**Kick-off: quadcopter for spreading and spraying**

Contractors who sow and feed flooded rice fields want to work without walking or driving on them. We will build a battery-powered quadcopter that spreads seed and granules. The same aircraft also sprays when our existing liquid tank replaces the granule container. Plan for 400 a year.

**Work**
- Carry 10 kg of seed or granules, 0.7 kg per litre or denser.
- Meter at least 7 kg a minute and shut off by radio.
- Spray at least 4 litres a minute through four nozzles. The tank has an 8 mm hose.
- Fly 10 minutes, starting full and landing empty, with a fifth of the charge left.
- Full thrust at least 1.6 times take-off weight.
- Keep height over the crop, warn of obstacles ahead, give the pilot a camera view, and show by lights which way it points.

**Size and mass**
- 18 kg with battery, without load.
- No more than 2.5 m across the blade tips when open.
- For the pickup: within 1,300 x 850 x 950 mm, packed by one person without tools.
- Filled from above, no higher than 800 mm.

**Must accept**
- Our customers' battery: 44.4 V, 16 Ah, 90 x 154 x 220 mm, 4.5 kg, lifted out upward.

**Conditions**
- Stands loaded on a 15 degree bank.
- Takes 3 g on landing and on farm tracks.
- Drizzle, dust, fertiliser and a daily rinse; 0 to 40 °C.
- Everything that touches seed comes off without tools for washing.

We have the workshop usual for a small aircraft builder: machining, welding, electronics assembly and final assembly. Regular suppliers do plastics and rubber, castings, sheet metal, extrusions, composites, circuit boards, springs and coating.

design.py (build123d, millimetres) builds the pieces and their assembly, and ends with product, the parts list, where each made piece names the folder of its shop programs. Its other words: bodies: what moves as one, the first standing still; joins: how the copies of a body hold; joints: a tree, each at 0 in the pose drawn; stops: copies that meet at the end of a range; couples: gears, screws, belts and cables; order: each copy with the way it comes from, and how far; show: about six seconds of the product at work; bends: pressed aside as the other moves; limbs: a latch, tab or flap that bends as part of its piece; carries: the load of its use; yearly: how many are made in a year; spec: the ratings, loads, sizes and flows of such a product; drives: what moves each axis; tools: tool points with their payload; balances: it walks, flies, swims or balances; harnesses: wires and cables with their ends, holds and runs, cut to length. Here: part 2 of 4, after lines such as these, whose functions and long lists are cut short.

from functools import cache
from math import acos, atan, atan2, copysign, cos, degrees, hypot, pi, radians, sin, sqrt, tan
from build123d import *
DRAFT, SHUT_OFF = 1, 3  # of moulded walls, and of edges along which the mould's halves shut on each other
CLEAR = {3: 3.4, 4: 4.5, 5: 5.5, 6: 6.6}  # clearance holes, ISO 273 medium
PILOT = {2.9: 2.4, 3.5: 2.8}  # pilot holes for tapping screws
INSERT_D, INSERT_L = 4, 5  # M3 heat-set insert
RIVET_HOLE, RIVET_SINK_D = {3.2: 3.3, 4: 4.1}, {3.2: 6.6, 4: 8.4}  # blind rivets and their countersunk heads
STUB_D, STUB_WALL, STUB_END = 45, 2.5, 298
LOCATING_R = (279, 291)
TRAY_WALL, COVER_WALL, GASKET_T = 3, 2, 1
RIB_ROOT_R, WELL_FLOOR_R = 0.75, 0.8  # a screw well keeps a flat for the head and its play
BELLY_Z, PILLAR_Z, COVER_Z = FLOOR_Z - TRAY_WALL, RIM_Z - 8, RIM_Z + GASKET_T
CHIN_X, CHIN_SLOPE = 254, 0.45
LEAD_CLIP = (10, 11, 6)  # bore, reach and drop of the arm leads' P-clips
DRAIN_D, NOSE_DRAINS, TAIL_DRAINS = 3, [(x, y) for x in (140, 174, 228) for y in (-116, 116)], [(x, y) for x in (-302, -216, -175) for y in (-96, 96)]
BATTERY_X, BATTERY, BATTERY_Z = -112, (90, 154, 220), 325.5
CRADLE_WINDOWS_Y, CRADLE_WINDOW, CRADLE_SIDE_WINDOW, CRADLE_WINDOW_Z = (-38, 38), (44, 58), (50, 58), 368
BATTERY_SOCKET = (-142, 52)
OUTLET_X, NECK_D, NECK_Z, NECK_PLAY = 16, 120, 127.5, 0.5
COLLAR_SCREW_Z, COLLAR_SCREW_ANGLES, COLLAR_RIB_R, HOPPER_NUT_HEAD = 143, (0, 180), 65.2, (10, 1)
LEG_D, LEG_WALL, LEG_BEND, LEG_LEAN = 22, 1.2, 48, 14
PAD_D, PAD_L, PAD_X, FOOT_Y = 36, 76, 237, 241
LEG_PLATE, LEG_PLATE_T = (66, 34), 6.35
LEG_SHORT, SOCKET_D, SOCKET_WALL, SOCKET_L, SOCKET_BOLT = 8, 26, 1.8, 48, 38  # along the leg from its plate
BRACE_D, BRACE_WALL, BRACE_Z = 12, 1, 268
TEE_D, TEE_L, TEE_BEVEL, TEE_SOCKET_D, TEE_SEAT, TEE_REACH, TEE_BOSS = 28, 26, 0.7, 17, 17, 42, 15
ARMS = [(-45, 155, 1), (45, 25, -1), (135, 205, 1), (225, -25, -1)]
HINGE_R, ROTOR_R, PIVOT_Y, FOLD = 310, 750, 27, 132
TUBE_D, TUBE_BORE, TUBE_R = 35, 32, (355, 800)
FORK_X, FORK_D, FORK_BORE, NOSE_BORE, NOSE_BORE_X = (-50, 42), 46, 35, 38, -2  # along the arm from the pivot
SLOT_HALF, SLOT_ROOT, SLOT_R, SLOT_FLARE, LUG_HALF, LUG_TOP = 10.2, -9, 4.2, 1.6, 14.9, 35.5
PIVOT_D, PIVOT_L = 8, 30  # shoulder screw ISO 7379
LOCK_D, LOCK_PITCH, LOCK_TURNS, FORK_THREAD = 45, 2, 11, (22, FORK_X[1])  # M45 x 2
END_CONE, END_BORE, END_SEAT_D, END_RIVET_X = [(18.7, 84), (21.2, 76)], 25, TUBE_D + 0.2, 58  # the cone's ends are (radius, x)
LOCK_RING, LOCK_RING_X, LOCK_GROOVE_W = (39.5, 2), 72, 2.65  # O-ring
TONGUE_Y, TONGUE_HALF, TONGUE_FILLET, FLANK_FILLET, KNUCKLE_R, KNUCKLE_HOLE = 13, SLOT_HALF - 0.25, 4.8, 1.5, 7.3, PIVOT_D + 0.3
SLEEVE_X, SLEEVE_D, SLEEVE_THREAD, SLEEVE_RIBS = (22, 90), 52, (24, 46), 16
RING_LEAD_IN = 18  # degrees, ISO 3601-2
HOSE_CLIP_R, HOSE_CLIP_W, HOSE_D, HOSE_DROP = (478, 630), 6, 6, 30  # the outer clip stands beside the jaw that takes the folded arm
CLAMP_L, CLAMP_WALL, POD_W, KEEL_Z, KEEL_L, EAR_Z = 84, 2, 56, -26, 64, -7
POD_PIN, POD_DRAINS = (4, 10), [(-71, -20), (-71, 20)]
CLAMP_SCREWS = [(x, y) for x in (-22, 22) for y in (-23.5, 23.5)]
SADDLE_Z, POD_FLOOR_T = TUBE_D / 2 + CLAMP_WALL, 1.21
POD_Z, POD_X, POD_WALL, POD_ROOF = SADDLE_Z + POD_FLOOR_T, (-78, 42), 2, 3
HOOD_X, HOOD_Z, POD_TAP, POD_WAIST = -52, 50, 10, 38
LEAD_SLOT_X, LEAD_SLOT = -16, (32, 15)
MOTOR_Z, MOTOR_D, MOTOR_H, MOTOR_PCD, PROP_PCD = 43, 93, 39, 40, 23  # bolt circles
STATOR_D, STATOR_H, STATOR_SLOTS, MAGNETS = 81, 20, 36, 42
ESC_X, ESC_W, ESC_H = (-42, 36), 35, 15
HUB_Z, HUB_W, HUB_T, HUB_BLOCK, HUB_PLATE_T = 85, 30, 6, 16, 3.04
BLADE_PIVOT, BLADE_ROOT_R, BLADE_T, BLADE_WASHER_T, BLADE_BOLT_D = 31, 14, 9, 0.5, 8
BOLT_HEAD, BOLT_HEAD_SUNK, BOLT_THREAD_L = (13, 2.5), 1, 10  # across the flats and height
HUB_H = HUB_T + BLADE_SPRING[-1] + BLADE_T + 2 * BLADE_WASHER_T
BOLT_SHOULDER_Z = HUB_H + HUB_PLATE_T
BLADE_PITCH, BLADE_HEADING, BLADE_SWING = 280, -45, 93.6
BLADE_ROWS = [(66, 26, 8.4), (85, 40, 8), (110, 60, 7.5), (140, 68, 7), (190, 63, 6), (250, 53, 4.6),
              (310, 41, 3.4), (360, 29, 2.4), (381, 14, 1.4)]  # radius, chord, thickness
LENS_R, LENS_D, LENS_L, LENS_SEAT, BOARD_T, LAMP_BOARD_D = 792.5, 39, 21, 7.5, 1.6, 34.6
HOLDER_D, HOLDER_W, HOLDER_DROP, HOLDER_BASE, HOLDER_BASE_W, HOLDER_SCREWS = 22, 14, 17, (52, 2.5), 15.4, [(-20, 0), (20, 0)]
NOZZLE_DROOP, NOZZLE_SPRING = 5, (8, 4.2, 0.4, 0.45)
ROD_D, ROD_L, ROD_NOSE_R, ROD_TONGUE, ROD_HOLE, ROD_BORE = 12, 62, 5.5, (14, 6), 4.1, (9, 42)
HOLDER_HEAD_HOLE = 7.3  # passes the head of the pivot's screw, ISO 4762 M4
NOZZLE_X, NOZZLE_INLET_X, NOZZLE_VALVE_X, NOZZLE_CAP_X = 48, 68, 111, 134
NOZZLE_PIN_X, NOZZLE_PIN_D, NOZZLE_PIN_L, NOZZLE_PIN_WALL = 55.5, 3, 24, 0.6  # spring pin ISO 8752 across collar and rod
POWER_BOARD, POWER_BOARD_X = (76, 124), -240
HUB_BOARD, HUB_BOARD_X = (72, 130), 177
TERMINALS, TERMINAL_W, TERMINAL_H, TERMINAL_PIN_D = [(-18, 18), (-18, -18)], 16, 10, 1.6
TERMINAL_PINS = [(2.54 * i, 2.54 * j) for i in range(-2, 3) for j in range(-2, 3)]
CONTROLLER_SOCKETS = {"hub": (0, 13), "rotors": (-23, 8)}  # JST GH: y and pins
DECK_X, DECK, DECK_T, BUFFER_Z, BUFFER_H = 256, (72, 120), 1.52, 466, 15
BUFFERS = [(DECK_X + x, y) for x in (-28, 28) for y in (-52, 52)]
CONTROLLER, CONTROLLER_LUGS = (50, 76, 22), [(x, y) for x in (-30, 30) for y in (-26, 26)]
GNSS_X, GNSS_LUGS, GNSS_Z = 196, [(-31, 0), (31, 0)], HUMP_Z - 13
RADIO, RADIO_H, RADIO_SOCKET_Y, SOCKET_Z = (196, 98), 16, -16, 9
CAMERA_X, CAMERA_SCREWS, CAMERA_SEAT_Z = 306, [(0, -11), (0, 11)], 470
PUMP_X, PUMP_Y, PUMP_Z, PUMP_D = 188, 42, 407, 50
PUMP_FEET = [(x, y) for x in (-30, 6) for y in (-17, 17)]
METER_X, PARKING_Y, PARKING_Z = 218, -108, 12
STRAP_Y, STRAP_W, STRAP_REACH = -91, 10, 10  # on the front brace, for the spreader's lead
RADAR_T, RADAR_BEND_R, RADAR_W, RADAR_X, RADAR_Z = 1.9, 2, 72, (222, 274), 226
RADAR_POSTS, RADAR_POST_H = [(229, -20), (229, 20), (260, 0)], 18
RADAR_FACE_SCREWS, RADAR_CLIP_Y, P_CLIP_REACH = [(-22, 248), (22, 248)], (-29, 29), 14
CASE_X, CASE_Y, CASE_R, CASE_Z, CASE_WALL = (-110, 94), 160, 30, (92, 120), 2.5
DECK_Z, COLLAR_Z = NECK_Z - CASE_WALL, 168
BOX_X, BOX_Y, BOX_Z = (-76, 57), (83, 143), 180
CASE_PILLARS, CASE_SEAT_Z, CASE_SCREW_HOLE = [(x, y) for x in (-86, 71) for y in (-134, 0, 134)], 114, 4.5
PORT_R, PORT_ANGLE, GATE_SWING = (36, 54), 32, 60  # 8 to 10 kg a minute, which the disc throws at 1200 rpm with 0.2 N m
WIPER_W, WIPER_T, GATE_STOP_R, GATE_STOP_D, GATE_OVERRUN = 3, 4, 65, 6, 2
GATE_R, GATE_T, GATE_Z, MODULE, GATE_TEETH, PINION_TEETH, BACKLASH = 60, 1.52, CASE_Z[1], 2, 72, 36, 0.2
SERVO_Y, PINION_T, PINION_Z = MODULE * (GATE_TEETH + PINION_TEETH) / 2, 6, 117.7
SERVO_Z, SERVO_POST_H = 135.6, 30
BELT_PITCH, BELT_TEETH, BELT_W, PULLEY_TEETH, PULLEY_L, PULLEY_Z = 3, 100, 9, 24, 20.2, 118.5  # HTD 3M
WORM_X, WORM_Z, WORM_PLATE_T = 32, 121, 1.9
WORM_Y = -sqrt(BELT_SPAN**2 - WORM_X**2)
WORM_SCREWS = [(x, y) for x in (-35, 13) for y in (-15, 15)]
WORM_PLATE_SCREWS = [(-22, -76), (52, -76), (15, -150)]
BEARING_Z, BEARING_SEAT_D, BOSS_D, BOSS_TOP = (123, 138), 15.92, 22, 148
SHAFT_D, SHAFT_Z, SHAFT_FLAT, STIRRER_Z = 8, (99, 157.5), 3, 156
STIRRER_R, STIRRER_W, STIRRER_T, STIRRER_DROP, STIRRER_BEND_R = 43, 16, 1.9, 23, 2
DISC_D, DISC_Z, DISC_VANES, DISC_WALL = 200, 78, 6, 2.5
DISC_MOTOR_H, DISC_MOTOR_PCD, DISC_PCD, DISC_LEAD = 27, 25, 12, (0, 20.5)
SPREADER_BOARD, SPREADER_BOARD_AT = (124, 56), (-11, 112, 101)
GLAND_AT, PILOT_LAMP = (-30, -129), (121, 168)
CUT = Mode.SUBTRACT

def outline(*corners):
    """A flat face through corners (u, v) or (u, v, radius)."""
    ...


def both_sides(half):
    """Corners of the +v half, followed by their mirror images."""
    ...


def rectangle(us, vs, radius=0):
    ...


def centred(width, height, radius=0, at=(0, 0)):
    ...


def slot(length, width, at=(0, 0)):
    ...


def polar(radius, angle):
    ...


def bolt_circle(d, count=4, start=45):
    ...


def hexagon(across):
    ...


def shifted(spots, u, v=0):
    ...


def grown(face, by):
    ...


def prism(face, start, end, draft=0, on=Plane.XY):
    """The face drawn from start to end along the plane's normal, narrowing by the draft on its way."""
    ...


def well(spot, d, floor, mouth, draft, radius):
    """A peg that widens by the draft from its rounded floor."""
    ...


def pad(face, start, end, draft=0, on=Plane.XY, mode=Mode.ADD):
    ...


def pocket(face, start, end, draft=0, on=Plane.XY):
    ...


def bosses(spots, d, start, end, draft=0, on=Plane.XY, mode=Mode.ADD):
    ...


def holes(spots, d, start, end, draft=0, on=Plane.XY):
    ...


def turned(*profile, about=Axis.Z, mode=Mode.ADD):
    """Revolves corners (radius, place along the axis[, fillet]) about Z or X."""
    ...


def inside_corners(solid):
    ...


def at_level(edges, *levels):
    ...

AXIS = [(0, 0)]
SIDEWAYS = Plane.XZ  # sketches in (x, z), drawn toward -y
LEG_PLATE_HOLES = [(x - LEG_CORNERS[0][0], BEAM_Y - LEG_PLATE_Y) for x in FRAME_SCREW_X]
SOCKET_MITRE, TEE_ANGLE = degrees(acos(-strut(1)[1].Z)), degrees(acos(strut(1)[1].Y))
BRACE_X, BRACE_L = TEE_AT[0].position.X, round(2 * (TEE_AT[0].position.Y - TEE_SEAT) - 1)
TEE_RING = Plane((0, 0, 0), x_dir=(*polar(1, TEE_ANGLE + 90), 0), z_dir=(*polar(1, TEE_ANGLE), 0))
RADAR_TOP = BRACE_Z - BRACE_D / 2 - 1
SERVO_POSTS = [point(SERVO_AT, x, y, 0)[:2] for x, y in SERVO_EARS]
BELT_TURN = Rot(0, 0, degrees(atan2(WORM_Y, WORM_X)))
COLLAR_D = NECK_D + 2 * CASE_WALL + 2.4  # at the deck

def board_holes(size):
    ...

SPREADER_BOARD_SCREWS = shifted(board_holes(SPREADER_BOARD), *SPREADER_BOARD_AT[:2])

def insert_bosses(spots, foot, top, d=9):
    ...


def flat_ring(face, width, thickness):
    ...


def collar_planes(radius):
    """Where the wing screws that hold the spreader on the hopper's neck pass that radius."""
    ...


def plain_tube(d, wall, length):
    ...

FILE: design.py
def make_leg_socket():
    with BuildPart() as socket:
        add(Pos(0, 0, -SOCKET_D) * plain_tube(SOCKET_D, SOCKET_WALL, SOCKET_L + SOCKET_D))
        split(bisect_by=Plane.XY.rotated((0, -SOCKET_MITRE, 0)))
        holes([(0, SOCKET_BOLT)], 4.2, -SOCKET_D, SOCKET_D, on=Plane.YZ)
    return socket.part


def make_leg_plate(tapped=True):
    with BuildPart() as plate:
        pad(centred(*LEG_PLATE, 8), 0, LEG_PLATE_T)
        holes(AXIS, 14, 0, LEG_PLATE_T)
        if tapped:
            holes(LEG_PLATE_HOLES, 5, 0, LEG_PLATE_T)
    return plate.part


def make_foot_pad():
    bore, half = LEG_D / 2 - 0.3, PAD_L / 2
    with BuildPart() as foot:
        turned(*both_sides([(bore, half - 9), (bore + 1, half), (bore + 3, half), (PAD_D / 2, half - 9, 6)]), about=Axis.X)
    return foot.part


def make_brace():
    return plain_tube(BRACE_D, BRACE_WALL, BRACE_L)


def tee_bores():
    """The seats of leg and brace, which close in leaning faces beyond the shells' ends."""
    end = TEE_L / 2
    ridge = end + TEE_D / 2 * tan(radians(SHUT_OFF))
    with BuildPart() as leg:
        bosses(AXIS, LEG_D + 0.06, -TEE_L, TEE_L)
        pad(outline(*both_sides([(-TEE_D / 2, end), (0, ridge), (TEE_D / 2, end)])), -TEE_D, TEE_D, on=Plane.YZ, mode=Mode.INTERSECT)
    with BuildPart() as seat:
        turned((0, TEE_SEAT - 3), (BRACE_D / 2 + 0.03, TEE_SEAT - 1.5), (BRACE_D / 2 + 0.03, TEE_REACH), (0, TEE_REACH + 0.5), about=Axis.X)
    return [TEE_RING.location * leg.part, seat.part]


def tee_half(way):
    """One of the two shells that a bolt through the leg draws round leg and brace."""
    with BuildPart() as ring:
        turned(*both_sides([(0, TEE_L / 2), (LEG_D / 2, TEE_L / 2), (TEE_D / 2, TEE_L / 2 - TEE_BEVEL)]))
    with BuildPart() as tee:
        add(TEE_RING.location * Rot(0, 0, 90) * ring.part)
        turned((0, 0), (TEE_SOCKET_D / 2, 0), (TEE_SOCKET_D / 2, TEE_REACH - 1), (BRACE_D / 2, TEE_REACH), (0, TEE_REACH), about=Axis.X)
        bosses(AXIS, 10, way * TEE_BOSS, way * 8, -5)
        add(tee_bores(), mode=CUT)
        holes(AXIS, 4.4, 0, way * TEE_BOSS, -0.6)
        split(bisect_by=Plane((0, 0, way * 0.2), z_dir=(0, 0, way)))
    return tee.part


def make_left_tee_half():
    return tee_half(1)


def make_right_tee_half():
    return tee_half(-1)


def make_radar_bracket():
    (back, front), top, t = RADAR_X, RADAR_TOP, RADAR_T
    section = outline((back, top), (front, top, RADAR_BEND_R + t), (front, RADAR_Z), (front - t, RADAR_Z), (front - t, top - t, RADAR_BEND_R), (back, top - t))
    with BuildPart() as bracket:
        pad(section, -RADAR_W / 2, RADAR_W / 2, on=SIDEWAYS)
        holes([*RADAR_POSTS, *[(BRACE_X - P_CLIP_REACH, y) for y in RADAR_CLIP_Y]], CLEAR[3], top, top - t)
        holes(RADAR_FACE_SCREWS, CLEAR[3], front, front - t, on=Plane.YZ)
    return bracket.part


def make_controller_deck():
    with BuildPart() as deck:
        pad(centred(*DECK, 8), 0, DECK_T)
        pocket(centred(36, 56, 6), 0, DECK_T)
        holes(shifted(BUFFERS, -DECK_X) + CONTROLLER_LUGS, CLEAR[3], 0, DECK_T)
    return deck.part


def bare_board(size):
    with BuildPart() as board:
        pad(centred(*size), 0, BOARD_T)
        holes(board_holes(size), 3.2, 0, BOARD_T)
    return board.part


def make_power_board():
    with BuildPart() as board:
        add(bare_board(POWER_BOARD))
        for spot in TERMINALS:
            holes(shifted(TERMINAL_PINS, *spot), TERMINAL_PIN_D, 0, BOARD_T)
    return board.part


def make_hub_board():
    return bare_board(HUB_BOARD)


def make_spreader_board():
    return bare_board(SPREADER_BOARD)


def make_lamp_board():
    with BuildPart() as board:
        bosses(AXIS, LAMP_BOARD_D, 0, BOARD_T)
    return board.part


# ---------------------------------------------------------------- fold: x along the arm, y toward the fold, z the pivot's axis

def fork_section():
    """The keyhole extrusion."""
    with BuildSketch() as section:
        Circle(FORK_D / 2)
        add(rectangle((0, LUG_TOP), (-LUG_HALF, LUG_HALF), 1))
        Circle(FORK_BORE / 2, mode=CUT)
    return section.face()


BUTT_X, SPIGOT_R, SHOULDER_X = FORK_X[1], STUB_D / 2 - STUB_WALL - 0.1, STUB_END - HINGE_R + 0.5
# (radius, x) from each end up to the lugs' top
SPIGOT_PROFILE = [(SPIGOT_R - 1, FORK_X[0]), (SPIGOT_R, FORK_X[0] + 1), (SPIGOT_R, SHOULDER_X, 0.8), (30, SHOULDER_X), (39, SHOULDER_X + 9)]
NOSE_PROFILE = [(LOCK_D / 2 - 1.2, BUTT_X), (LOCK_D / 2, BUTT_X - 1.2), (LOCK_D / 2, 19), (39, 2.5)]


def fork_slot():
    """(x, z): the way for the tongue, and for the cables when the arm is folded."""
    return outline(*both_sides([(SLOT_ROOT, SLOT_HALF, SLOT_R), (BUTT_X - SLOT_FLARE, SLOT_HALF), (BUTT_X + 8, SLOT_HALF + SLOT_FLARE + 8, SLOT_R),
                                (BUTT_X + 16, SLOT_HALF + SLOT_FLARE + 8, SLOT_R)]))


def make_hinge_fork():
    with BuildPart() as fork:
        turned((0, FORK_X[0]), *SPIGOT_PROFILE, *NOSE_PROFILE[::-1], (0, BUTT_X), about=Axis.X)
        pad(fork_section(), *FORK_X, on=Plane.YZ, mode=Mode.INTERSECT)
        turned((0, BUTT_X), (NOSE_BORE / 2, BUTT_X), (NOSE_BORE / 2, NOSE_BORE_X), (FORK_BORE / 2 - 0.5, NOSE_BORE_X - 6), (0, NOSE_BORE_X - 6), about=Axis.X, mode=CUT)
        pocket(fork_slot(), 0, -2 * PIVOT_Y, on=SIDEWAYS)
        pocket(rectangle((FORK_X[0], 0), (-SLOT_HALF, SLOT_HALF)), -STUB_D / 2, -2 * PIVOT_Y, on=SIDEWAYS)
        holes([(0, PIVOT_Y)], PIVOT_D, -LUG_HALF, LUG_HALF)
        holes([(r - HINGE_R, 0) for r in LOCATING_R], 3, 0, -STUB_D, on=SIDEWAYS)
    return fork.part


# (radius, x) from the tail: the sleeve's seat, the barrel and the tongue's back, and the cone up to the knuckle
END_X, END_R = END_CONE[0][1], END_CONE[1][0]
END_PROFILE = [*END_CONE, (END_R, 18.4), (37.6, 2)]
END_SEAT_X, END_BORE_X, END_RIVET_Z = TUBE_R[0] - HINGE_R, BUTT_X - 6, END_R - 0.4
END_SINK_D = RIVET_SINK_D[3.2] + 2 * (END_R - END_RIVET_Z)


def tongue_plan():
    top = PIVOT_Y + KNUCKLE_R
    return outline((END_X, -25), (BUTT_X, -25), (BUTT_X, TONGUE_Y, TONGUE_FILLET), (10, TONGUE_Y, 10), (-KNUCKLE_R, PIVOT_Y - 4, 7), (-KNUCKLE_R, top, 7), (END_X, top))


def make_tube_end():
    """Its tongue only guides the fold: locked, it stands clear of slot and pivot."""
    groove = (LOCK_RING_X - LOCK_GROOVE_W / 2, LOCK_RING_X + LOCK_GROOVE_W / 2)
    with BuildPart() as end:
        turned((0, END_X), *END_PROFILE, (END_PROFILE[-1][0], -2 * KNUCKLE_R), (0, -2 * KNUCKLE_R), about=Axis.X)
        turned(*[(LOCK_RING[0] / 2, x) for x in groove], *[(LOCK_D, x) for x in groove[::-1]], about=Axis.X, mode=CUT)
        pad(tongue_plan(), -LOCK_D, LOCK_D, mode=Mode.INTERSECT)
        for way in (1, -1):
            pocket(rectangle((-2 * KNUCKLE_R, BUTT_X), (way * TONGUE_HALF, way * LOCK_D), FLANK_FILLET), 0, -2 * PIVOT_Y, on=SIDEWAYS)
            holes([(END_RIVET_X, 0)], END_SINK_D + 1, way * (END_R + 0.5), way * (END_R - 3), 45)
        holes([(END_RIVET_X, 0)], RIVET_HOLE[3.2], -END_R, END_R)
        holes(AXIS, END_BORE, END_X, END_BORE_X, on=Plane.YZ)
        holes(AXIS, END_SEAT_D, END_X, END_SEAT_X, on=Plane.YZ)
        holes(AXIS, END_SEAT_D + 1, END_X, END_X - 1, 45, Plane.YZ)
        holes([(0, PIVOT_Y)], KNUCKLE_HOLE, -TONGUE_HALF, TONGUE_HALF)
    return end.part


SLEEVE_CORE_D = LOCK_D - 1.08 * LOCK_PITCH


def on_cone(radius):
    (r0, x0), (r1, x1) = END_CONE
    return radius, x0 + (radius - r0) * (x1 - x0) / (r1 - r0)


# A cone at the mouth leads the greased O-ring onto the thread's crests, another out of the thread's relief onto its seat.
SLEEVE_LIP = LOCK_D / 2 + (SLEEVE_THREAD[0] - SLEEVE_X[0]) * tan(radians(RING_LEAD_IN))
SLEEVE_RAMP = (LOCK_D - SLEEVE_CORE_D) / 2 / tan(radians(RING_LEAD_IN))
SLEEVE_BORE = [(SLEEVE_LIP, SLEEVE_X[0]), (LOCK_D / 2, SLEEVE_THREAD[0]), (LOCK_D / 2, SLEEVE_THREAD[1]), (SLEEVE_CORE_D / 2, SLEEVE_THREAD[1] + SLEEVE_RAMP),
               on_cone(SLEEVE_CORE_D / 2), on_cone(TUBE_D / 2 + 0.4)]


def make_lock_sleeve(bored=True):
    """A union nut: it screws onto the fork's nose, and its cone centres the tube end and draws the butt shut. Its mouth seats on nothing."""
    (mouth, tail), r, core = SLEEVE_X, SLEEVE_D / 2, SLEEVE_CORE_D / 2
    with BuildPart() as sleeve:
        bosses(bolt_circle(SLEEVE_D - 2, SLEEVE_RIBS, 0), 4.6, mouth, tail - 14, DRAFT, Plane.YZ)
        turned((0, mouth), (r, mouth), (r - 1.2, tail - 11, 12), (21, tail), (0, tail), about=Axis.X)
        turned((0, mouth), (core - 0.05, mouth), (core - 0.55, END_CONE[1][1]), (18.2, END_X + 0.6), (18.1, tail), (0, tail), about=Axis.X, mode=CUT)
        if bored:
            turned((0, mouth), *SLEEVE_BORE, (0, SLEEVE_BORE[-1][1]), about=Axis.X, mode=CUT)
    return sleeve.part


def make_arm_tube():
    """Roll-wrapped carbon tube, along x from the rotor's axis. Its holes clock pod and hinge; each roll of the hinge has its pair."""
    with BuildPart() as tube:
        bosses(AXIS, TUBE_D, TUBE_R[0] - ROTOR_R, TUBE_R[1] - ROTOR_R, on=Plane.YZ)
        holes(AXIS, TUBE_BORE, -ROTOR_R, ROTOR_R, on=Plane.YZ)
        pocket(slot(*LEAD_SLOT, (LEAD_SLOT_X, 0)), 0, TUBE_D)
        holes(AXIS, POD_PIN[0] + 0.1, 0, -TUBE_D)
        for _, roll, _ in ARMS[1::2]:
            holes([(HINGE_R + END_RIVET_X - ROTOR_R, 0)], RIVET_HOLE[3.2], -TUBE_D, TUBE_D, on=Plane.XY.rotated((roll, 0, 0)))
    return tube.part


def make_hose_clip():
    """An elastic ring on the arm, with an eye for the hose toward +x."""
    with BuildPart() as clip:
        for way in (HOSE_CLIP_W / 2, -HOSE_CLIP_W / 2):
            bosses(AXIS, TUBE_D + 4, 0, way, DRAFT)
            pad(rectangle((0, HOSE_DROP), (-1.5, 1.5)), 0, way, DRAFT)
            bosses([(HOSE_DROP, 0)], HOSE_D + 4.4, 0, way, DRAFT)
        holes(AXIS, TUBE_D - 0.8, -HOSE_CLIP_W, HOSE_CLIP_W)
        holes([(HOSE_DROP, 0)], HOSE_D + 0.1, -HOSE_CLIP_W, HOSE_CLIP_W)
    return clip.part


# ---------------------------------------------------------------- motor pod

def saddle_section():
    with BuildSketch() as section:
        Circle(SADDLE_Z)
        add(rectangle((-POD_W / 2, POD_W / 2), (SADDLE_Z - 4, SADDLE_Z), 0.5))
        add(rectangle((-POD_W, POD_W), (-POD_W, 0.5)), mode=CUT)
        Circle(TUBE_D / 2, mode=CUT)
    return section.face()


def cap_section():
    with BuildSketch() as section:
        Circle(SADDLE_Z + 1)
        add(rectangle((-POD_W / 2, POD_W / 2), (EAR_Z, 2), 1))
        add(outline((-10, -15), (-7, KEEL_Z, 1), (7, KEEL_Z, 1), (10, -15)))
        add(rectangle((-POD_W, POD_W), (-0.5, POD_W)), mode=CUT)
        Circle(TUBE_D / 2, mode=CUT)
    return section.face()


def make_pod_saddle():
    with BuildPart() as saddle:
        pad(saddle_section(), -CLAMP_L / 2, CLAMP_L / 2, on=Plane.YZ)
        holes(CLAMP_SCREWS, CLEAR[4], 0, SADDLE_Z)
        pocket(slot(*LEAD_SLOT, (LEAD_SLOT_X, 0)), 0, SADDLE_Z)
    return saddle.part


def make_pod_cap():
    with BuildPart() as cap:
        pad(cap_section(), -CLAMP_L / 2, CLAMP_L / 2, on=Plane.YZ)
        for way in (1, -1):
            pocket(rectangle((way * KEEL_L / 2, way * CLAMP_L), (-POD_W, POD_W)), KEEL_Z, -SADDLE_Z - 1)
        holes(CLAMP_SCREWS, CLEAR[4], 0, EAR_Z)
        holes(HOLDER_SCREWS, 4, 0, KEEL_Z)
        holes(AXIS, POD_PIN[0], 0, KEEL_Z)
    return cap.part


def pod_plan():
    return rectangle(POD_X, (-POD_W / 2, POD_W / 2), 6)


def pod_room():
    """The controller's room, waisted at the four clamp screws."""
    wide, waist = POD_W / 2 - POD_WALL, POD_WAIST / 2
    half = [(POD_X[0] + POD_WALL, wide, 4.2)]
    for x in sorted({x for x, _ in CLAMP_SCREWS}):
        half += [(x - 9, wide, 4.2), (x - 3.5, waist, 3), (x + 3.5, waist, 3), (x + 9, wide, 4.2)]
    return outline(*both_sides([*half, (POD_X[1] - POD_WALL, wide, 4.2)]))


def hood_room():
    """Under the hood, with the mouth through which the phase leads come in."""
    wide, wall = POD_W / 2 - POD_WALL - 0.2, HOOD_X - POD_WALL
    return outline(*both_sides([(POD_X[0] + POD_WALL + 0.2, wide, 4.2), (wall, wide, 4.2), (wall, 9, 1), (HOOD_X + 7, 9, 4.2)]))


def make_pod_housing():
    with BuildPart() as housing:
        pad(pod_plan(), POD_Z, HOOD_Z)
        pocket(rectangle((HOOD_X, POD_X[1]), (-POD_W, POD_W)), MOTOR_Z, HOOD_Z)
        pocket(pod_room(), POD_Z, MOTOR_Z - POD_ROOF)
        pocket(hood_room(), POD_Z, HOOD_Z - POD_WALL)
        holes(bolt_circle(MOTOR_PCD), CLEAR[4], POD_Z, MOTOR_Z)
        holes(CLAMP_SCREWS, 4, POD_Z, POD_Z + POD_TAP)
        holes(CLAMP_SCREWS, 3.3, POD_Z, POD_Z + POD_TAP + 3)
    return housing.part


def make_pod_floor():
    with BuildPart() as floor:
        pad(pod_plan(), 0, POD_FLOOR_T)
        holes(CLAMP_SCREWS, CLEAR[4], 0, POD_FLOOR_T)
        holes(POD_DRAINS, DRAIN_D, 0, POD_FLOOR_T)
        pocket(slot(*LEAD_SLOT, (LEAD_SLOT_X, 0)), 0, POD_FLOOR_T)
    return floor.part


def make_lamp_lens():
    """A cap over the tube's end that holds the lamp board against it; its guard fin points to +x."""
    r, board = LENS_D / 2, LENS_SEAT + BOARD_T
    with BuildPart() as lens:
        pad(outline((0, -12), (34, -10, 3), (34, 10, 3), (0, 12)), 0, 2.5, DRAFT)
        for y in (-7, 0, 7):
            pad(rectangle((12, 33), (y - 1, y + 1)), 0, 8, 2)
        turned((0, 0), (r, 0), (r - 1, LENS_L, 6), (0, LENS_L))
        turned((0, 0), (TUBE_D / 2 + 0.15, 0), (TUBE_D / 2 + 0.05, board), (16.5, board), (16.2, LENS_L - 2.2, 4), (0, LENS_L - 2.2), mode=CUT)
    return lens.part


def holder_slot():
    """Its roof stops the rod stowed, its back stops it plumb."""
    r, half, reach = ROD_D / 2, ROD_TONGUE[1] / 2, HOLDER_BASE[0]
    way = prism(rectangle((-r + 0.2, reach), (-half, half)), r + 1, -HOLDER_D, -0.6)
    return way.split(Plane.XY.rotated((0, NOZZLE_DROOP, 0)).offset(r), Keep.BOTTOM)


def make_nozzle_holder(drilled=True):
    """The clevis under the pod, about its pivot; the stowed rod leaves it along +x.
    The screw's head slides in one cheek, so the disc spring draws the rod's tongue against the other."""
    (length, thick), r = HOLDER_BASE, HOLDER_D / 2
    with BuildPart() as holder:
        pad(centred(HOLDER_D + 1, HOLDER_W + 0.4, 2), HOLDER_DROP - thick, -r, 0.8)
        pad(rectangle((-r - 1, r + 1), (-r, 2 * HOLDER_DROP), r), -HOLDER_W, HOLDER_W, on=SIDEWAYS, mode=Mode.INTERSECT)
        pad(slot(length, HOLDER_BASE_W), HOLDER_DROP, HOLDER_DROP - thick, 3)
        add(holder_slot(), mode=CUT)
        pocket(centred(HOLDER_D - 6, HOLDER_W - 6, 1), HOLDER_DROP, ROD_D / 2 + 3.5, DRAFT)
        holes(HOLDER_SCREWS, CLEAR[4], HOLDER_DROP, HOLDER_DROP - thick)
        if drilled:
            holes(AXIS, ROD_HOLE, -HOLDER_W, HOLDER_W, on=SIDEWAYS)
            holes(AXIS, HOLDER_HEAD_HOLE, 0, HOLDER_W, on=SIDEWAYS)
    return holder.part


def make_nozzle_rod():
    """Along x from its pivot."""
    r, (length, thick), (bore, depth) = ROD_D / 2, ROD_TONGUE, ROD_BORE
    with BuildPart() as rod:
        turned((0, -ROD_NOSE_R), (r, -ROD_NOSE_R, ROD_NOSE_R), (r, ROD_L), (bore / 2, ROD_L), (bore / 2, ROD_L - depth), (0, ROD_L - depth - 0.3 * bore), about=Axis.X)
        for way in (1, -1):
            pocket(rectangle((-r, length), (way * thick / 2, way * ROD_D)), -r, r)
        holes(AXIS, ROD_HOLE, -r, r, on=SIDEWAYS)
        holes([(NOZZLE_PIN_X, 0)], NOZZLE_PIN_D, -ROD_D, ROD_D, on=SIDEWAYS)
    return rod.part


def hub_plan():
    return slot(2 * BLADE_PIVOT + HUB_W - 6, HUB_W)


BLADE_BOLTS = [(-BLADE_PIVOT, 0), (BLADE_PIVOT, 0)]
BOLT_SLOT_W = BOLT_HEAD[0] + 0.2
PILOT_D = 10  # the motor's propeller pilot


def make_blade_hub():
    with BuildPart() as hub:
        pad(hub_plan(), 0, HUB_T)
        pad(centred(2 * HUB_BLOCK, HUB_W), HUB_T, HUB_H)
        holes(bolt_circle(PROP_PCD), 3.2, 0, HUB_H)
        holes(AXIS, PILOT_D, 0, HUB_H)
        holes(BLADE_BOLTS, BLADE_BOLT_D, 0, HUB_T)
        for spot in BLADE_BOLTS:  # these keep the bolts' heads from turning
            pocket(centred(BOLT_SLOT_W, 2 * HUB_W, at=spot), 0, BOLT_HEAD_SUNK)
    return hub.part


BOLT_R, BOLT_TIP_Z = (BLADE_BOLT_D - 0.03) / 2, BOLT_SHOULDER_Z + BOLT_THREAD_L
BOLT_PROFILE = [(2.4, BOLT_TIP_Z), (3, BOLT_TIP_Z - 0.6), (3, BOLT_SHOULDER_Z), (BOLT_R - 0.2, BOLT_SHOULDER_Z), (BOLT_R, BOLT_SHOULDER_Z - 0.2), (BOLT_R, BOLT_HEAD_SUNK)]


def make_blade_bolt():
    """From the hub's underside. Its shank fills hub and plate, and the M6 nut seats on its shoulder."""
    with BuildPart() as bolt:
        pad(hexagon(BOLT_HEAD[0]), BOLT_HEAD_SUNK - BOLT_HEAD[1], BOLT_HEAD_SUNK)
        turned((0, BOLT_TIP_Z), *BOLT_PROFILE, (0, BOLT_HEAD_SUNK))
    return bolt.part


def make_hub_plate(reamed=True):
    with BuildPart() as plate:
        pad(hub_plan(), 0, HUB_PLATE_T)
        holes(bolt_circle(PROP_PCD), CLEAR[3], 0, HUB_PLATE_T)
        holes(AXIS, PILOT_D, 0, HUB_PLATE_T)
        holes(BLADE_BOLTS, BLADE_BOLT_D if reamed else BLADE_BOLT_D - 1, 0, HUB_PLATE_T)
    return plate.part


# ---------------------------------------------------------------- spreader

def port(turn, wall=0, angle=PORT_ANGLE):
    """A sector opening through which the grain falls."""
    with BuildSketch() as sector:
        add(outline((0, 0), polar(100, turn - angle / 2), polar(100, turn + angle / 2)))
        Circle(PORT_R[1], mode=Mode.INTERSECT)
        Circle(PORT_R[0], mode=CUT)
        fillet([v for v in sector.vertices() if Vector(v).get_angle(Vector(polar(1, turn))) > angle / 2 - 1], 3)
    return grown(sector.face(), wall)


def chute(turn, wall=0):
    """It lies under the gate's window over the whole swing, so what the window carries falls on the disc."""
    return port(turn, wall, PORT_ANGLE + GATE_SWING)


def case_plan(inset=0):
    return rectangle((CASE_X[0] + inset, CASE_X[1] - inset), (inset - CASE_Y, CASE_Y - inset), CASE_R - inset)


def housing_skin(inset):
    """The deck with its two drive boxes."""
    solids = [prism(case_plan(inset), CASE_Z[1] + GASKET_T, DECK_Z + CASE_WALL - inset, DRAFT)]
    for left in (1, -1):
        plan = rectangle((BOX_X[0] + inset, BOX_X[1] - inset), (left * (BOX_Y[0] + inset), left * (BOX_Y[1] - inset)), 6 - inset)
        solids.append(prism(plan, DECK_Z - 1, BOX_Z - inset, 2))
    deck, *boxes = [s.fillet(3.5 - inset, s.edges().group_by(Axis.Z)[-1]) for s in solids]
    return deck.fuse(*boxes)


COLLAR_SEAT_R = COLLAR_RIB_R - (COLLAR_SCREW_Z - 5 - DECK_Z) * tan(radians(0.6))

GATE_TOOTH_NUMBERS = range(-GATE_SWING * GATE_TEETH // 360 - 1, 2)


def gate_stops():
    """Pegs that the ends of the gate's toothed sector meet if the servo overruns."""
    first, *_, last = (degrees(atan2(y, x)) for x, y in tooth_corners(GATE_TEETH, GATE_TOOTH_NUMBERS, 90))
    clear = GATE_OVERRUN + degrees(GATE_STOP_D / 2 / GATE_STOP_R)
    return [polar(GATE_STOP_R, first - clear), polar(GATE_STOP_R, last + GATE_SWING + clear)]


def make_spreader_housing(drilled=True):
    top = DECK_Z + CASE_WALL
    with BuildPart() as housing:
        add(housing_skin(0))
        add(housing_skin(CASE_WALL), mode=CUT)
        bosses(AXIS, COLLAR_D, DECK_Z, COLLAR_Z, 0.6)
        for angle in COLLAR_SCREW_ANGLES:
            pad(Rot(0, 0, angle) * rectangle((NECK_D / 2 - 1, COLLAR_RIB_R), (-9, 9), 1), DECK_Z, COLLAR_Z, 0.6)
        fillet(at_level(inside_corners(housing.solid()), top), CASE_WALL / 2)
        add(well((0, 0), NECK_D + 2 * NECK_PLAY, top, COLLAR_Z, 0.6, NECK_PLAY), mode=CUT)
        pocket(centred(NECK_D + 2 * HOPPER_NUT_HEAD[1] - 0.1, HOPPER_NUT_HEAD[0] + 0.4), top, COLLAR_Z, -0.6)  # keyways for the heads of the neck's nuts
        bosses(AXIS, BOSS_D, DECK_Z, BOSS_TOP, 0.6)
        fillet(at_level(housing.edges(Select.NEW), top), CASE_WALL / 2)
        bosses(AXIS, BOSS_D + 0.1, DECK_Z, GATE_Z - 0.8, 0.6)  # the gate turns on this spigot
        holes(AXIS, 16.4, BEARING_Z[0], PULLEY_Z, -3)
        bosses(gate_stops(), GATE_STOP_D, GATE_Z - 1, DECK_Z + 1, -DRAFT)
        holes(AXIS, 13.8, BEARING_Z[1], BEARING_Z[0], DRAFT)
        holes(AXIS, BEARING_SEAT_D, BEARING_Z[0], BEARING_Z[0] + 5)  # seats for 688 bearings and the lip seal
        holes(AXIS, BEARING_SEAT_D, BEARING_Z[1], BOSS_TOP)
        holes(AXIS, 16.8, BOSS_TOP, BOSS_TOP - 1, 30)
        for turn in (0, 180):
            pocket(port(turn + GATE_SWING / 2), DECK_Z, top)
        bosses(CASE_PILLARS, 7.5, CASE_SEAT_Z, DECK_Z + 1, -DRAFT)
        holes(CASE_PILLARS, PILOT[3.5], CASE_SEAT_Z, DECK_Z, 0.6)
        bosses(WORM_PLATE_SCREWS, 7, WORM_Z, DECK_Z + 1, -DRAFT)
        bosses(WORM_PLATE_SCREWS, 7, DECK_Z + 1, top + 4, 3)
        holes(WORM_PLATE_SCREWS, PILOT[3.5], WORM_Z, top + 2)
        insert_bosses(SERVO_POSTS, BOX_Z - 1, SERVO_Z + SERVO_POST_H, 7.6)
        fillet(at_level(inside_corners(housing.solid()), DECK_Z, BOX_Z - CASE_WALL), RIB_ROOT_R)
        holes(SERVO_POSTS, INSERT_D, SERVO_Z + SERVO_POST_H, BOX_Z - CASE_WALL)
        holes([GLAND_AT], 12.3, BOX_Z, BOX_Z - CASE_WALL)
        if drilled:
            holes([PILOT_LAMP], 5.1, BOX_X[0], BOX_X[0] + 8, on=Plane.YZ)
            for plane in collar_planes(COLLAR_RIB_R):
                holes(AXIS, CLEAR[5], 1, -8, on=plane)
    return housing.part


def case_skin(inset):
    solid = prism(case_plan(inset), CASE_Z[1], CASE_Z[0] + inset, 14)
    solid = solid.fillet(4 - inset, solid.edges().group_by(Axis.Z)[0])
    return solid.cut(*[well(spot, 9 + 2 * inset, CASE_SEAT_Z - CASE_WALL + inset, CASE_Z[0] - 5, 1.5, WELL_FLOOR_R + inset) for spot in CASE_PILLARS])


def make_spreader_case():
    floor, seat = CASE_Z[0] + CASE_WALL, SPREADER_BOARD_AT[2]
    with BuildPart() as case:
        add(case_skin(0))
        add(case_skin(CASE_WALL), mode=CUT)
        for turn in (0, 180):  # the chutes, whose rims carry the gate
            pad(chute(turn, CASE_WALL - 0.5), GATE_Z, floor - 1, -DRAFT)
            pocket(chute(turn), GATE_Z, CASE_Z[0], -DRAFT)
        fillet(at_level(inside_corners(case.solid()), floor), CASE_WALL / 2)
        bosses(SPREADER_BOARD_SCREWS, 6.5, seat, floor - 1, -DRAFT)
        holes(SPREADER_BOARD_SCREWS, PILOT[2.9], seat, floor)
        holes(CASE_PILLARS, CASE_SCREW_HOLE, CASE_SEAT_Z - CASE_WALL, CASE_SEAT_Z)
        holes(bolt_circle(DISC_MOTOR_PCD), CLEAR[3], CASE_Z[0], floor)
        holes(AXIS, 11, CASE_Z[0], floor)
        pocket(slot(13, 8, DISC_LEAD), CASE_Z[0], floor)
    return case.part


def make_case_gasket():
    return flat_ring(case_plan(), 4, 1.5 * GASKET_T)


def tooth_corners(teeth, numbers, start):
    """Involute flanks, 20 degrees; tooth 0 points toward start."""
    pitch = MODULE * teeth / 2
    base, root, tip = pitch * cos(radians(20)), pitch - 1.25 * MODULE, pitch + MODULE

    def half_angle(radius):
        roll = acos(min(1, base / radius))
        return degrees((pi * MODULE / 2 - BACKLASH) / (2 * pitch) + tan(radians(20)) - radians(20) - tan(roll) + roll)

    flank = [(r, half_angle(r)) for r in (root + (tip - root) * k / 4 for k in range(5))]
    return [polar(r, start + 360 * n / teeth + way * angle) for n in numbers for way in (-1, 1) for r, angle in flank[::-way]]


def make_gate():
    """Drawn shut; the teeth on its rim cover its swing."""
    with BuildPart() as gate:
        bosses(AXIS, 2 * GATE_R, 0, GATE_T)
        pad(outline((0, 0), *tooth_corners(GATE_TEETH, GATE_TOOTH_NUMBERS, 90)), 0, GATE_T)
        holes(AXIS, BOSS_D + 0.3, 0, GATE_T)
        for turn in (0, 180):
            pocket(port(turn - GATE_SWING / 2), 0, GATE_T)
    return gate.part


def make_gate_wiper():
    """Soft felt between deck and gate, round the port and the window's whole way; it presses the gate on the chute's rim."""
    with BuildPart() as wiper:
        pad(chute(0, WIPER_W + 0.3), 0, WIPER_T)
        pocket((chute(0, 0.3) - port(GATE_SWING / 2, 2 * WIPER_W)).faces().sort_by(SortBy.AREA)[-1], 0, WIPER_T)
        pocket(port(GATE_SWING / 2, 0.3), 0, WIPER_T)
    return wiper.part


def spline_section(play=0):
    """A servo's 25-tooth output spline, 5.9 across."""
    return outline(*[polar((2.95, 2.7)[k % 2] + play, 7.2 * k) for k in range(50)])


def make_gate_pinion():
    rim = MODULE * (PINION_TEETH / 2 - 2.5)
    with BuildPart() as pinion:
        pad(outline(*tooth_corners(PINION_TEETH, range(PINION_TEETH), 180 / PINION_TEETH - 90)), 0, PINION_T)
        turned((6, PINION_T), (6.3, 2.5, 1), (rim - 0.3, 2.5, 1), (rim, PINION_T), mode=CUT)
        pocket(spline_section(0.03), PINION_T, 2.5)
        holes(AXIS, CLEAR[3], 0, PINION_T)
    return pinion.part


def make_motor_plate():
    with BuildPart() as plate:
        pad(outline((-29, -69, 5), (59, -69, 5), (59, -132, 8), (24, -156, 5), (6, -156, 5), (-29, -124, 8)), 0, WORM_PLATE_T)
        holes([(WORM_X, WORM_Y)], 14, 0, WORM_PLATE_T)
        holes(shifted(WORM_SCREWS, WORM_X, WORM_Y), CLEAR[4], 0, WORM_PLATE_T)
        for spot in WORM_PLATE_SCREWS:  # slots along the belt, to tension it
            pocket(Pos(*spot) * BELT_TURN * slot(5.4, 3.8), 0, WORM_PLATE_T)
    return plate.part


SHAFT_COLLAR_D, SHAFT_TAP = 10, 9
SHAFT_FLATS = [(PULLEY_Z - 8, PULLEY_Z - 0.5), (STIRRER_Z - 1, SHAFT_Z[1])]


def make_stirrer_shaft():
    (foot, top), r = SHAFT_Z, SHAFT_D / 2
    with BuildPart() as shaft:
        turned((0, foot), (r - 0.5, foot), (r, foot + 0.5), (r, PULLEY_Z), (SHAFT_COLLAR_D / 2, PULLEY_Z), (SHAFT_COLLAR_D / 2, BEARING_Z[0]),
               (r, BEARING_Z[0]), (r, top - 0.3), (r - 0.3, top), (0, top))
        for start, end in SHAFT_FLATS:
            pocket(rectangle((SHAFT_FLAT, r + 1), (-r, r)), start, end)
        holes(AXIS, 4, top, top - SHAFT_TAP)
        holes(AXIS, 3.3, top, top - SHAFT_TAP - 3)
    return shaft.part


SEAL_D, SLINGER_D, SLINGER_Z = 10, 24, BOSS_TOP + 1


def make_stirrer_hub():
    """Runs in the lip seal and roofs it."""
    foot = BEARING_Z[1] + 5
    with BuildPart() as hub:
        turned((4.1, foot), (SEAL_D / 2 - 0.3, foot), (SEAL_D / 2, foot + 0.6), (SEAL_D / 2, SLINGER_Z), (SLINGER_D / 2, SLINGER_Z), (SLINGER_D / 2, STIRRER_Z), (4.1, STIRRER_Z))
    return hub.part


SPACER_Z = (BEARING_Z[0] + 5, BEARING_Z[1])


def make_bearing_spacer():
    """Between the inner rings, so that the stirrer's screw doesn't clamp through the balls."""
    with BuildPart() as spacer:
        bosses(AXIS, SHAFT_COLLAR_D, *SPACER_Z)
        holes(AXIS, SHAFT_D + 0.2, *SPACER_Z)
    return spacer.part


def stirrer_hole():
    with BuildSketch() as hole:
        Circle(SHAFT_D / 2 + 0.1)
        add(rectangle((SHAFT_FLAT + 0.1, SHAFT_D), (-SHAFT_D, SHAFT_D)), mode=CUT)
    return hole.face()


def make_stirrer():
    t, r = STIRRER_T, STIRRER_R
    half = [(t, r, STIRRER_BEND_R + t), (-STIRRER_DROP, r), (-STIRRER_DROP, r - t), (0, r - t, STIRRER_BEND_R)]
    with BuildPart() as stirrer:
        pad(outline(*[(x, z, *rest) for z, x, *rest in both_sides(half)]), -STIRRER_W / 2, STIRRER_W / 2, on=SIDEWAYS)
        pocket(stirrer_hole(), 0, t)
    return stirrer.part


DISC_SEAT_Z = CASE_Z[0] - DISC_MOTOR_H


def make_disc():
    """Its cup takes the motor's bell and keeps the grain off it."""
    cup, top, w = 30, CASE_Z[0] - 2, DISC_WALL
    with BuildPart() as disc:
        turned((0, DISC_SEAT_Z - w), (cup + w - 0.3, DISC_SEAT_Z - w, 3), (cup + w + 0.3, DISC_Z, w / 2), (DISC_D / 2, DISC_Z), (DISC_D / 2 - 0.2, DISC_Z + w),
               (cup + w + 0.3, DISC_Z + w), (cup + w, top), (cup + 0.5, top), (cup - 0.3, DISC_SEAT_Z, w / 2), (0, DISC_SEAT_Z))
        for k in range(DISC_VANES):
            pad(Rot(0, 0, 360 * k / DISC_VANES) * rectangle((cup + 1.5, DISC_D / 2 - 2), (-1.1, 1.1)), DISC_Z + 1, top - 1, DRAFT)
        fillet([e for e in inside_corners(disc.solid()) if e.center().Z < top - 2], w / 2)
        holes(bolt_circle(DISC_PCD), 3.2, DISC_SEAT_Z, DISC_SEAT_Z - w)
        holes(AXIS, 4.1, DISC_SEAT_Z, DISC_SEAT_Z - w)
    return disc.part


# ---------------------------------------------------------------- bought: rotor drive

def make_motor_base():
    r = MOTOR_D / 2
    with BuildPart() as base:
        turned((12, 0), (r - 3, 0), (r, 4), (r, 12), (r - 1.5, 12), (r - 2, 6), (16, 6), (16, 33), (12, 33), (12, 27), (10.5, 27), (10.5, 7), (12, 7))
        for k in range(18):  # cooling slots
            pocket(Rot(0, 0, 20 * k + 10) * rectangle((r - 5, r + 1), (-4, 4)), 6.5, 10)
        holes(bolt_circle(MOTOR_PCD), 4, 0, 6)
    return base.part


def make_motor_stator():
    with BuildPart() as stator:
        with BuildSketch(Plane.XY.offset(11.5)):
            Circle(STATOR_D / 2)
            Circle(16, mode=CUT)
            with PolarLocations(STATOR_D / 2, STATOR_SLOTS):
                Rectangle(20, 1.6, mode=CUT)
        extrude(amount=STATOR_H)
    return stator.part


def make_magnet_ring():
    with BuildPart() as ring:
        with BuildSketch(Plane.XY.offset(13)):
            Circle(MOTOR_D / 2)
            RegularPolygon(STATOR_D / 2 + 0.5, MAGNETS, major_radius=False, mode=CUT)
        extrude(amount=17)
    return ring.part


def make_motor_bell():
    r, seat = MOTOR_D / 2, HUB_Z - MOTOR_Z
    with BuildPart() as bell:
        turned((0, 0.5), (5.98, 0.5), (5.98, 33), (7.5, 33), (7.5, 34.5), (r - 5, 34.5), (r - 4, 30), (r, 30), (r, MOTOR_H - 4), (r - 6, MOTOR_H),
               (17, MOTOR_H), (16, seat), (PILOT_D / 2 - 0.05, seat), (PILOT_D / 2 - 0.05, seat + 3), (0, seat + 3))
        for k in range(8):  # air windows
            pocket(Rot(0, 0, 45 * k) * outline(*both_sides([(22, 4.5, 2), (38, 10, 2)])), 33, MOTOR_H)
        holes(bolt_circle(PROP_PCD), 3, seat, seat - 6.5)
    return bell.part


def make_ring(bore, outside, width):
    return plain_tube(outside, (outside - bore) / 2, width)


def make_blade(spin):
    """Along x from its pivot; spin is 1 for an anticlockwise rotor."""
    sections = []
    for k, (radius, chord, thick) in enumerate(BLADE_ROWS):
        twist = degrees(atan(BLADE_PITCH / (2 * pi * radius))) * min(1, k / 2.5)
        lead, camber = (0.5, 0) if k == 0 else (0.4, 0.25)
        stations = [(1, 0.1), (0.7, 0.65), (0.35, 1), (0.08, 0.62), (0, 0), (0.08, -0.62), (0.35, -1), (0.7, -0.65), (1, -0.1)]
        spots = [(0, spin * chord * (lead - s), thick * (h / 2 + camber * 4 * s * (1 - s))) for s, h in stations]
        foil = Wire([Edge.make_spline([Vector(p) for p in spots], parameters=list(range(len(spots)))), Edge.make_line(spots[-1], spots[0])])
        sections.append(Pos(radius - BLADE_PIVOT, 0, BLADE_T / 2) * Rot(spin * twist, 0, 0) * foil)
    with BuildPart() as blade:
        add(Solid.make_loft(sections))
        bosses(AXIS, 2 * BLADE_ROOT_R, 0, BLADE_T)
        pad(outline(*both_sides([(0, BLADE_ROOT_R), (BLADE_ROWS[0][0] - BLADE_PIVOT + 1, BLADE_ROOT_R, 2)])), 0, BLADE_T)
        holes(AXIS, BLADE_BOLT_D + 0.1, 0, BLADE_T)
    return blade.part


def make_pivot_bolt():
    """ISO 7379; stands on its shoulder at z = 0."""
    r, top = PIVOT_D / 2 - 0.015, PIVOT_L
    with BuildPart() as bolt:
        turned((0, -11), (2.4, -11), (3, -10.4), (3, -2.6), (2.29, -2.6), (2.29, 0), (r - 0.24, 0), (r, 0.24), (r, top - 2), (3.76, top - 2), (3.76, top),
               (6.5, top), (6.5, top + 5.5, 0.6), (0, top + 5.5))
        pocket(hexagon(4), top + 5.5, top + 2.2)
    return bolt.part


def make_lock_ring():
    """Its drag keeps the sleeve from turning by itself."""
    bore, cord = LOCK_RING
    with BuildPart() as ring:
        Torus((bore + cord) / 2, cord / 2)
    return ring.part


def make_lead_bung():
    """Shuts the fork's bore and grips the arm lead; its slit is left out"""
    r, bore, half = FORK_BORE / 2 + 0.2, LEAD_CLIP[0] / 2, 5
    with BuildPart() as bung:
        turned((bore, -half), (r - 1, -half), (r, 1 - half), (r, half), (r - 2, half), (r - 2, 2 - half), (bore + 2, 2 - half), (bore + 2, half), (bore, half), about=Axis.X)
    return bung.part


def make_disc_spring(outside, bore, thick, height):
    """Drawn at its fitted height; the outer edge stands on z = 0."""
    with BuildPart() as spring:
        turned((outside / 2, 0), (outside / 2, thick), (bore / 2, height), (bore / 2, height - thick))
    return spring.part


def make_speed_controller():
    with BuildPart() as controller:
        pad(rectangle(ESC_X, (-ESC_W / 2, ESC_W / 2), 3), 0, ESC_H)
        for y in range(-12, 13, 4):
            pocket(rectangle((ESC_X[0] + 4, ESC_X[1] - 4), (y - 1, y + 1)), ESC_H, ESC_H - 2)
    return controller.part


# ---------------------------------------------------------------- bought: spray parts

def make_nozzle_body():
    """Along the rod: coupling with a self-closing inlet on each side, stem, and anti-drip valve."""
    seat, valve = ROD_D / 2 + 0.05, NOZZLE_VALVE_X
    with BuildPart() as body:
        turned((seat, NOZZLE_X), (8, NOZZLE_X), (8, 52), (13, 52), (13, 59), (9, 59), (9, 74), (11, 74), (11, 77), (7, 77),
               (7, NOZZLE_CAP_X + 12), (0, NOZZLE_CAP_X + 12), (0, ROD_L), (seat, ROD_L), about=Axis.X)
        bosses([(valve, 0)], 9, -13, 4)
        bosses([(valve, 0)], 23, 4, 16)
        bosses([(valve, 0)], 23, 16, 21, 40)
        bosses(shifted(bolt_circle(22, 12), valve), 2.5, 4, 16)  # the cap's grip
        bosses([(NOZZLE_INLET_X, 0)], 10, -16, 16, on=SIDEWAYS)
        holes([(NOZZLE_INLET_X, 0)], 4, -16, 16, on=SIDEWAYS)
        holes(AXIS, 5, NOZZLE_INLET_X - 3, NOZZLE_CAP_X + 12, on=Plane.YZ)
        holes([(NOZZLE_PIN_X, 0)], NOZZLE_PIN_D, -NOZZLE_PIN_L, NOZZLE_PIN_L, on=SIDEWAYS)
    return body.part


def make_nozzle_pin():
    """Keeps the nozzle on its rod, valve up. Drawn as driven in; its slit is left out"""
    r, half = NOZZLE_PIN_D / 2, NOZZLE_PIN_L / 2
    with BuildPart() as pin:
        turned(*both_sides([(r - NOZZLE_PIN_WALL, half), (r - 0.2, half), (r, half - 0.6)]))
    return pin.part


def make_nozzle_cap():
    with BuildPart() as cap:
        turned((7, 0), (11, 0), (11, 20), (7, 23), (6, 28), (0.6, 28), (2.5, 12), (7, 12), about=Axis.X)
        for way in (1, -1):  # finger wings
            pad(rectangle((2, 21), (way * 10, way * 14), 1.5), -2, 2, on=SIDEWAYS)
    return cap.part


PUMP_OUTLETS = [(20, 36, 6), (20, 36, -6)]  # the mouths of the twin outlet, which face aft


def make_pump(left):
    """Diaphragm pump with its motor along x, the head forward, the inlet toward the middle."""
    head, top = METER_X - PUMP_X, BELLY_Z - PUMP_Z
    with BuildPart() as pump:
        turned((0, -50), (21, -50, 3), (21, 8), (PUMP_D / 2, 10), (PUMP_D / 2, 44, 4), (0, 44), about=Axis.X)
        pad(rectangle((-38, 24), (-23, 23), 4), top - 8, top)
        pad(rectangle((-34, 20), (-9, 9)), 0, top)
        bosses([(head, 0)], 12, 0, left * (PUMP_Y - 7), on=SIDEWAYS)
        pad(rectangle((head - 6, head + 6), (left * 15, left * 42), 2), -12, 12)
        bosses([(left * y, z) for _, y, z in PUMP_OUTLETS], 10, PUMP_OUTLETS[0][0], head, on=Plane.YZ)
        holes(PUMP_FEET, 4, top, top - 7)
    return pump.part


def make_flow_meter():
    with BuildPart() as meter:
        pad(centred(24, 28, 4), -24, 14)
        bosses(AXIS, 12, -24, -40)
        for way in (1, -1):
            holes(AXIS, 12, way * 7, way * 15, on=SIDEWAYS)
    return meter.part


def make_parking_plug():
    with BuildPart() as plug:
        bosses(AXIS, BRACE_D + 3, -4, 4, on=SIDEWAYS)
        bosses([(0, PARKING_Z)], 10, -10, 4, on=SIDEWAYS)
        holes(AXIS, BRACE_D, -4, 4, on=SIDEWAYS)
    return plug.part


def make_lead_strap():
    """Hook-and-loop: one loop is stuck to the brace, the other opens by hand to free the spreader's lead."""
    half, loops = STRAP_W / 2, [((0, 0), BRACE_D), ((-STRAP_REACH, 0), 5.3)]
    with BuildPart() as strap:
        for spot, d in loops:
            bosses([spot], d + 2, -half, half, on=SIDEWAYS)
        for spot, d in loops:
            holes([spot], d, -half, half, on=SIDEWAYS)
    return strap.part


def make_p_clip(d, reach, drop, width=8):
    """A band round a tube along x that lies drop above the face under its tab; the screw's hole is at the origin."""
    with BuildPart() as clip:
        bosses([(reach, drop)], d + 2, -width / 2, width / 2, on=Plane.YZ)
        pad(rectangle((-4, reach), (0, 2)), -width / 2, width / 2, on=Plane.YZ)
        pad(rectangle((reach - 2, reach), (0, drop)), -width / 2, width / 2, on=Plane.YZ)
        holes([(reach, drop)], d, -width, width, on=Plane.YZ)
        holes(AXIS, CLEAR[3], 0, 2)
    return clip.part


# ---------------------------------------------------------------- bought: supply and avionics

def make_battery():
    length, width, height = BATTERY
    catch = CRADLE_WINDOW_Z + CRADLE_SIDE_WINDOW[1] / 2 - BATTERY_Z
    handle = outline((-58, height), (-50, height + 30, 16), (50, height + 30, 16), (58, height), (50, height), (44, height + 23, 10), (-44, height + 23, 10), (-50, height))
    with BuildPart() as battery:
        pad(centred(length, width, 6), 0, height)
        fillet(at_level(battery.edges(), 0, height), 4)
        pad(handle, -9, 9, on=Plane.YZ)
        pad(centred(length + 4.4, width + 4.4, 8), height - 45, height - 65, 1)  # the rim of its head fills the cradle's mouth
        for way in (1, -1):  # sprung catches that hook under the cradle's side windows
            pad(outline((way * (width / 2 - 1), catch - 14), (way * (width / 2 + 3), catch - 0.2), (way * (width / 2 - 1), catch - 0.2)), -10, 10, on=Plane.YZ)
        pocket(centred(14, 30, 3, (BATTERY_SOCKET[0] - BATTERY_X, BATTERY_SOCKET[1])), height, height - 12)
    return battery.part


PLUG_H = 16


def make_battery_plug():
    with BuildPart() as plug:
        pad(centred(14.06, 30.06, 3), -12, 0)
        pad(centred(19, 35, 4), 0, PLUG_H, 3)
    return plug.part


def make_power_terminal():
    with BuildPart() as terminal:
        pad(centred(TERMINAL_W, TERMINAL_W, 1), 0, TERMINAL_H)
        holes(AXIS, 6, TERMINAL_H, 1)
    return terminal.part


def make_flight_controller():
    length, width, height = CONTROLLER
    with BuildPart() as controller:
        pad(centred(length, width, 4), 0, height)
        for y in range(-30, 31, 5):  # cooling fins
            pocket(centred(length - 10, 2.5, at=(0, y)), height, height - 4)
        for x, y in CONTROLLER_LUGS:
            pad(slot(18, 8, (x * 0.83, y)), 0, 3)
        holes(CONTROLLER_LUGS, CLEAR[3], 0, 3)
        for y, pins in CONTROLLER_SOCKETS.values():
            pocket(centred(1.25 * pins + 1.5, 4.4, at=(y, SOCKET_Z)), -length / 2, 3.2 - length / 2, on=Plane.YZ)
    return controller.part


def make_buffer():
    with BuildPart() as buffer:
        turned((0, -6), (1.5, -6), (1.5, 0), (6, 0), (6, 2), (4.5, BUFFER_H / 2, 10), (6, BUFFER_H - 2), (6, BUFFER_H), (1.5, BUFFER_H), (1.5, BUFFER_H - 6), (0, BUFFER_H - 6))
    return buffer.part


def make_satellite_receiver():
    with BuildPart() as receiver:
        turned((0, -8), (25, -8), (25, 7, 5), (0, 7))
        pad(slot(70, 9), -2, 0)
        holes(GNSS_LUGS, 3.2, -2, 0)
    return receiver.part


def make_radio():
    with BuildPart() as radio:
        pad(centred(34, 44, 3), 0, RADIO_H)
        for x in range(-12, 9, 4):
            pocket(centred(2, 28, at=(x, 4)), RADIO_H, RADIO_H - 2)
        pocket(centred(7.8, 4.4, at=(0, RADIO_SOCKET_Y)), RADIO_H, RADIO_H - 3.2)  # JST GH socket
    return radio.part


def make_antenna():
    """Whip on an SMA bulkhead; hangs from z = 0."""
    with BuildPart() as antenna:
        turned((0, 10), (3.175, 10), (3.175, 0), (6, 0), (6, -30), (5.5, -34), (4.5, -127, 3), (0, -127))
    return antenna.part


def make_camera():
    """Its wedge lies against the chin, which passes through the origin."""
    with BuildPart() as camera:
        pad(centred(28, 32, 3), -26, 10)
        split(bisect_by=Plane((0, 0, 0), z_dir=(-CHIN_SLOPE, 0, 1)), keep=Keep.BOTTOM)
        bosses([(0, -14)], 16, 0, 22, on=Plane.YZ)
        holes([(0, -14)], 11, 22, 21, on=Plane.YZ)
        holes(CAMERA_SCREWS, 3, 3, -8)
    return camera.part


HEIGHT_RADAR_TOP = RADAR_TOP - RADAR_T - RADAR_POST_H
FRONT_RADAR = (16, 64)  # depth and height


def make_height_radar():
    with BuildPart() as radar:
        pad(rectangle((RADAR_X[0], RADAR_X[1] - 4), (-RADAR_W / 2, RADAR_W / 2), 5), RADAR_Z, HEIGHT_RADAR_TOP)
        pocket(rectangle((RADAR_X[0] + 4, RADAR_X[1] - 8), (4 - RADAR_W / 2, RADAR_W / 2 - 4), 3), RADAR_Z, RADAR_Z + 0.6)
        holes(RADAR_POSTS, 3, HEIGHT_RADAR_TOP, HEIGHT_RADAR_TOP - 7)
    return radar.part


def make_front_radar():
    depth, height = FRONT_RADAR
    face = centred(RADAR_W, height, 5, (0, RADAR_Z + height / 2))
    with BuildPart() as radar:
        pad(face, 0, depth, on=Plane.YZ)
        pocket(grown(face, -4), depth, depth - 0.6, on=Plane.YZ)
        holes(RADAR_FACE_SCREWS, 3, 0, 7, on=Plane.YZ)
    return radar.part


def make_payload_socket():
    with BuildPart() as socket:
        turned((0, -15), (8, -15), (8, 0), (10, 0), (10, 4), (6, 4), (6, -5), (0, -5))
    return socket.part


PAYLOAD_PLUG_L = 40


def make_payload_plug():
    with BuildPart() as plug:
        turned((0, -8), (6, -8), (6, 0), (7.5, 0), (7.5, 12), (7, 13), (7, 28), (4, PAYLOAD_PLUG_L), (0, PAYLOAD_PLUG_L))
    return plug.part


def make_grommet(hole, bore, flange, wall):
    """Its groove runs from z = 0 down through the wall."""
    r, lip = hole / 2, flange / 2
    with BuildPart() as grommet:
        turned((bore / 2, 2), (lip, 2, 1), (lip, 0), (r, 0), (r, -wall), (lip, -wall), (lip, -wall - 2, 1), (bore / 2, -wall - 2))
    return grommet.part
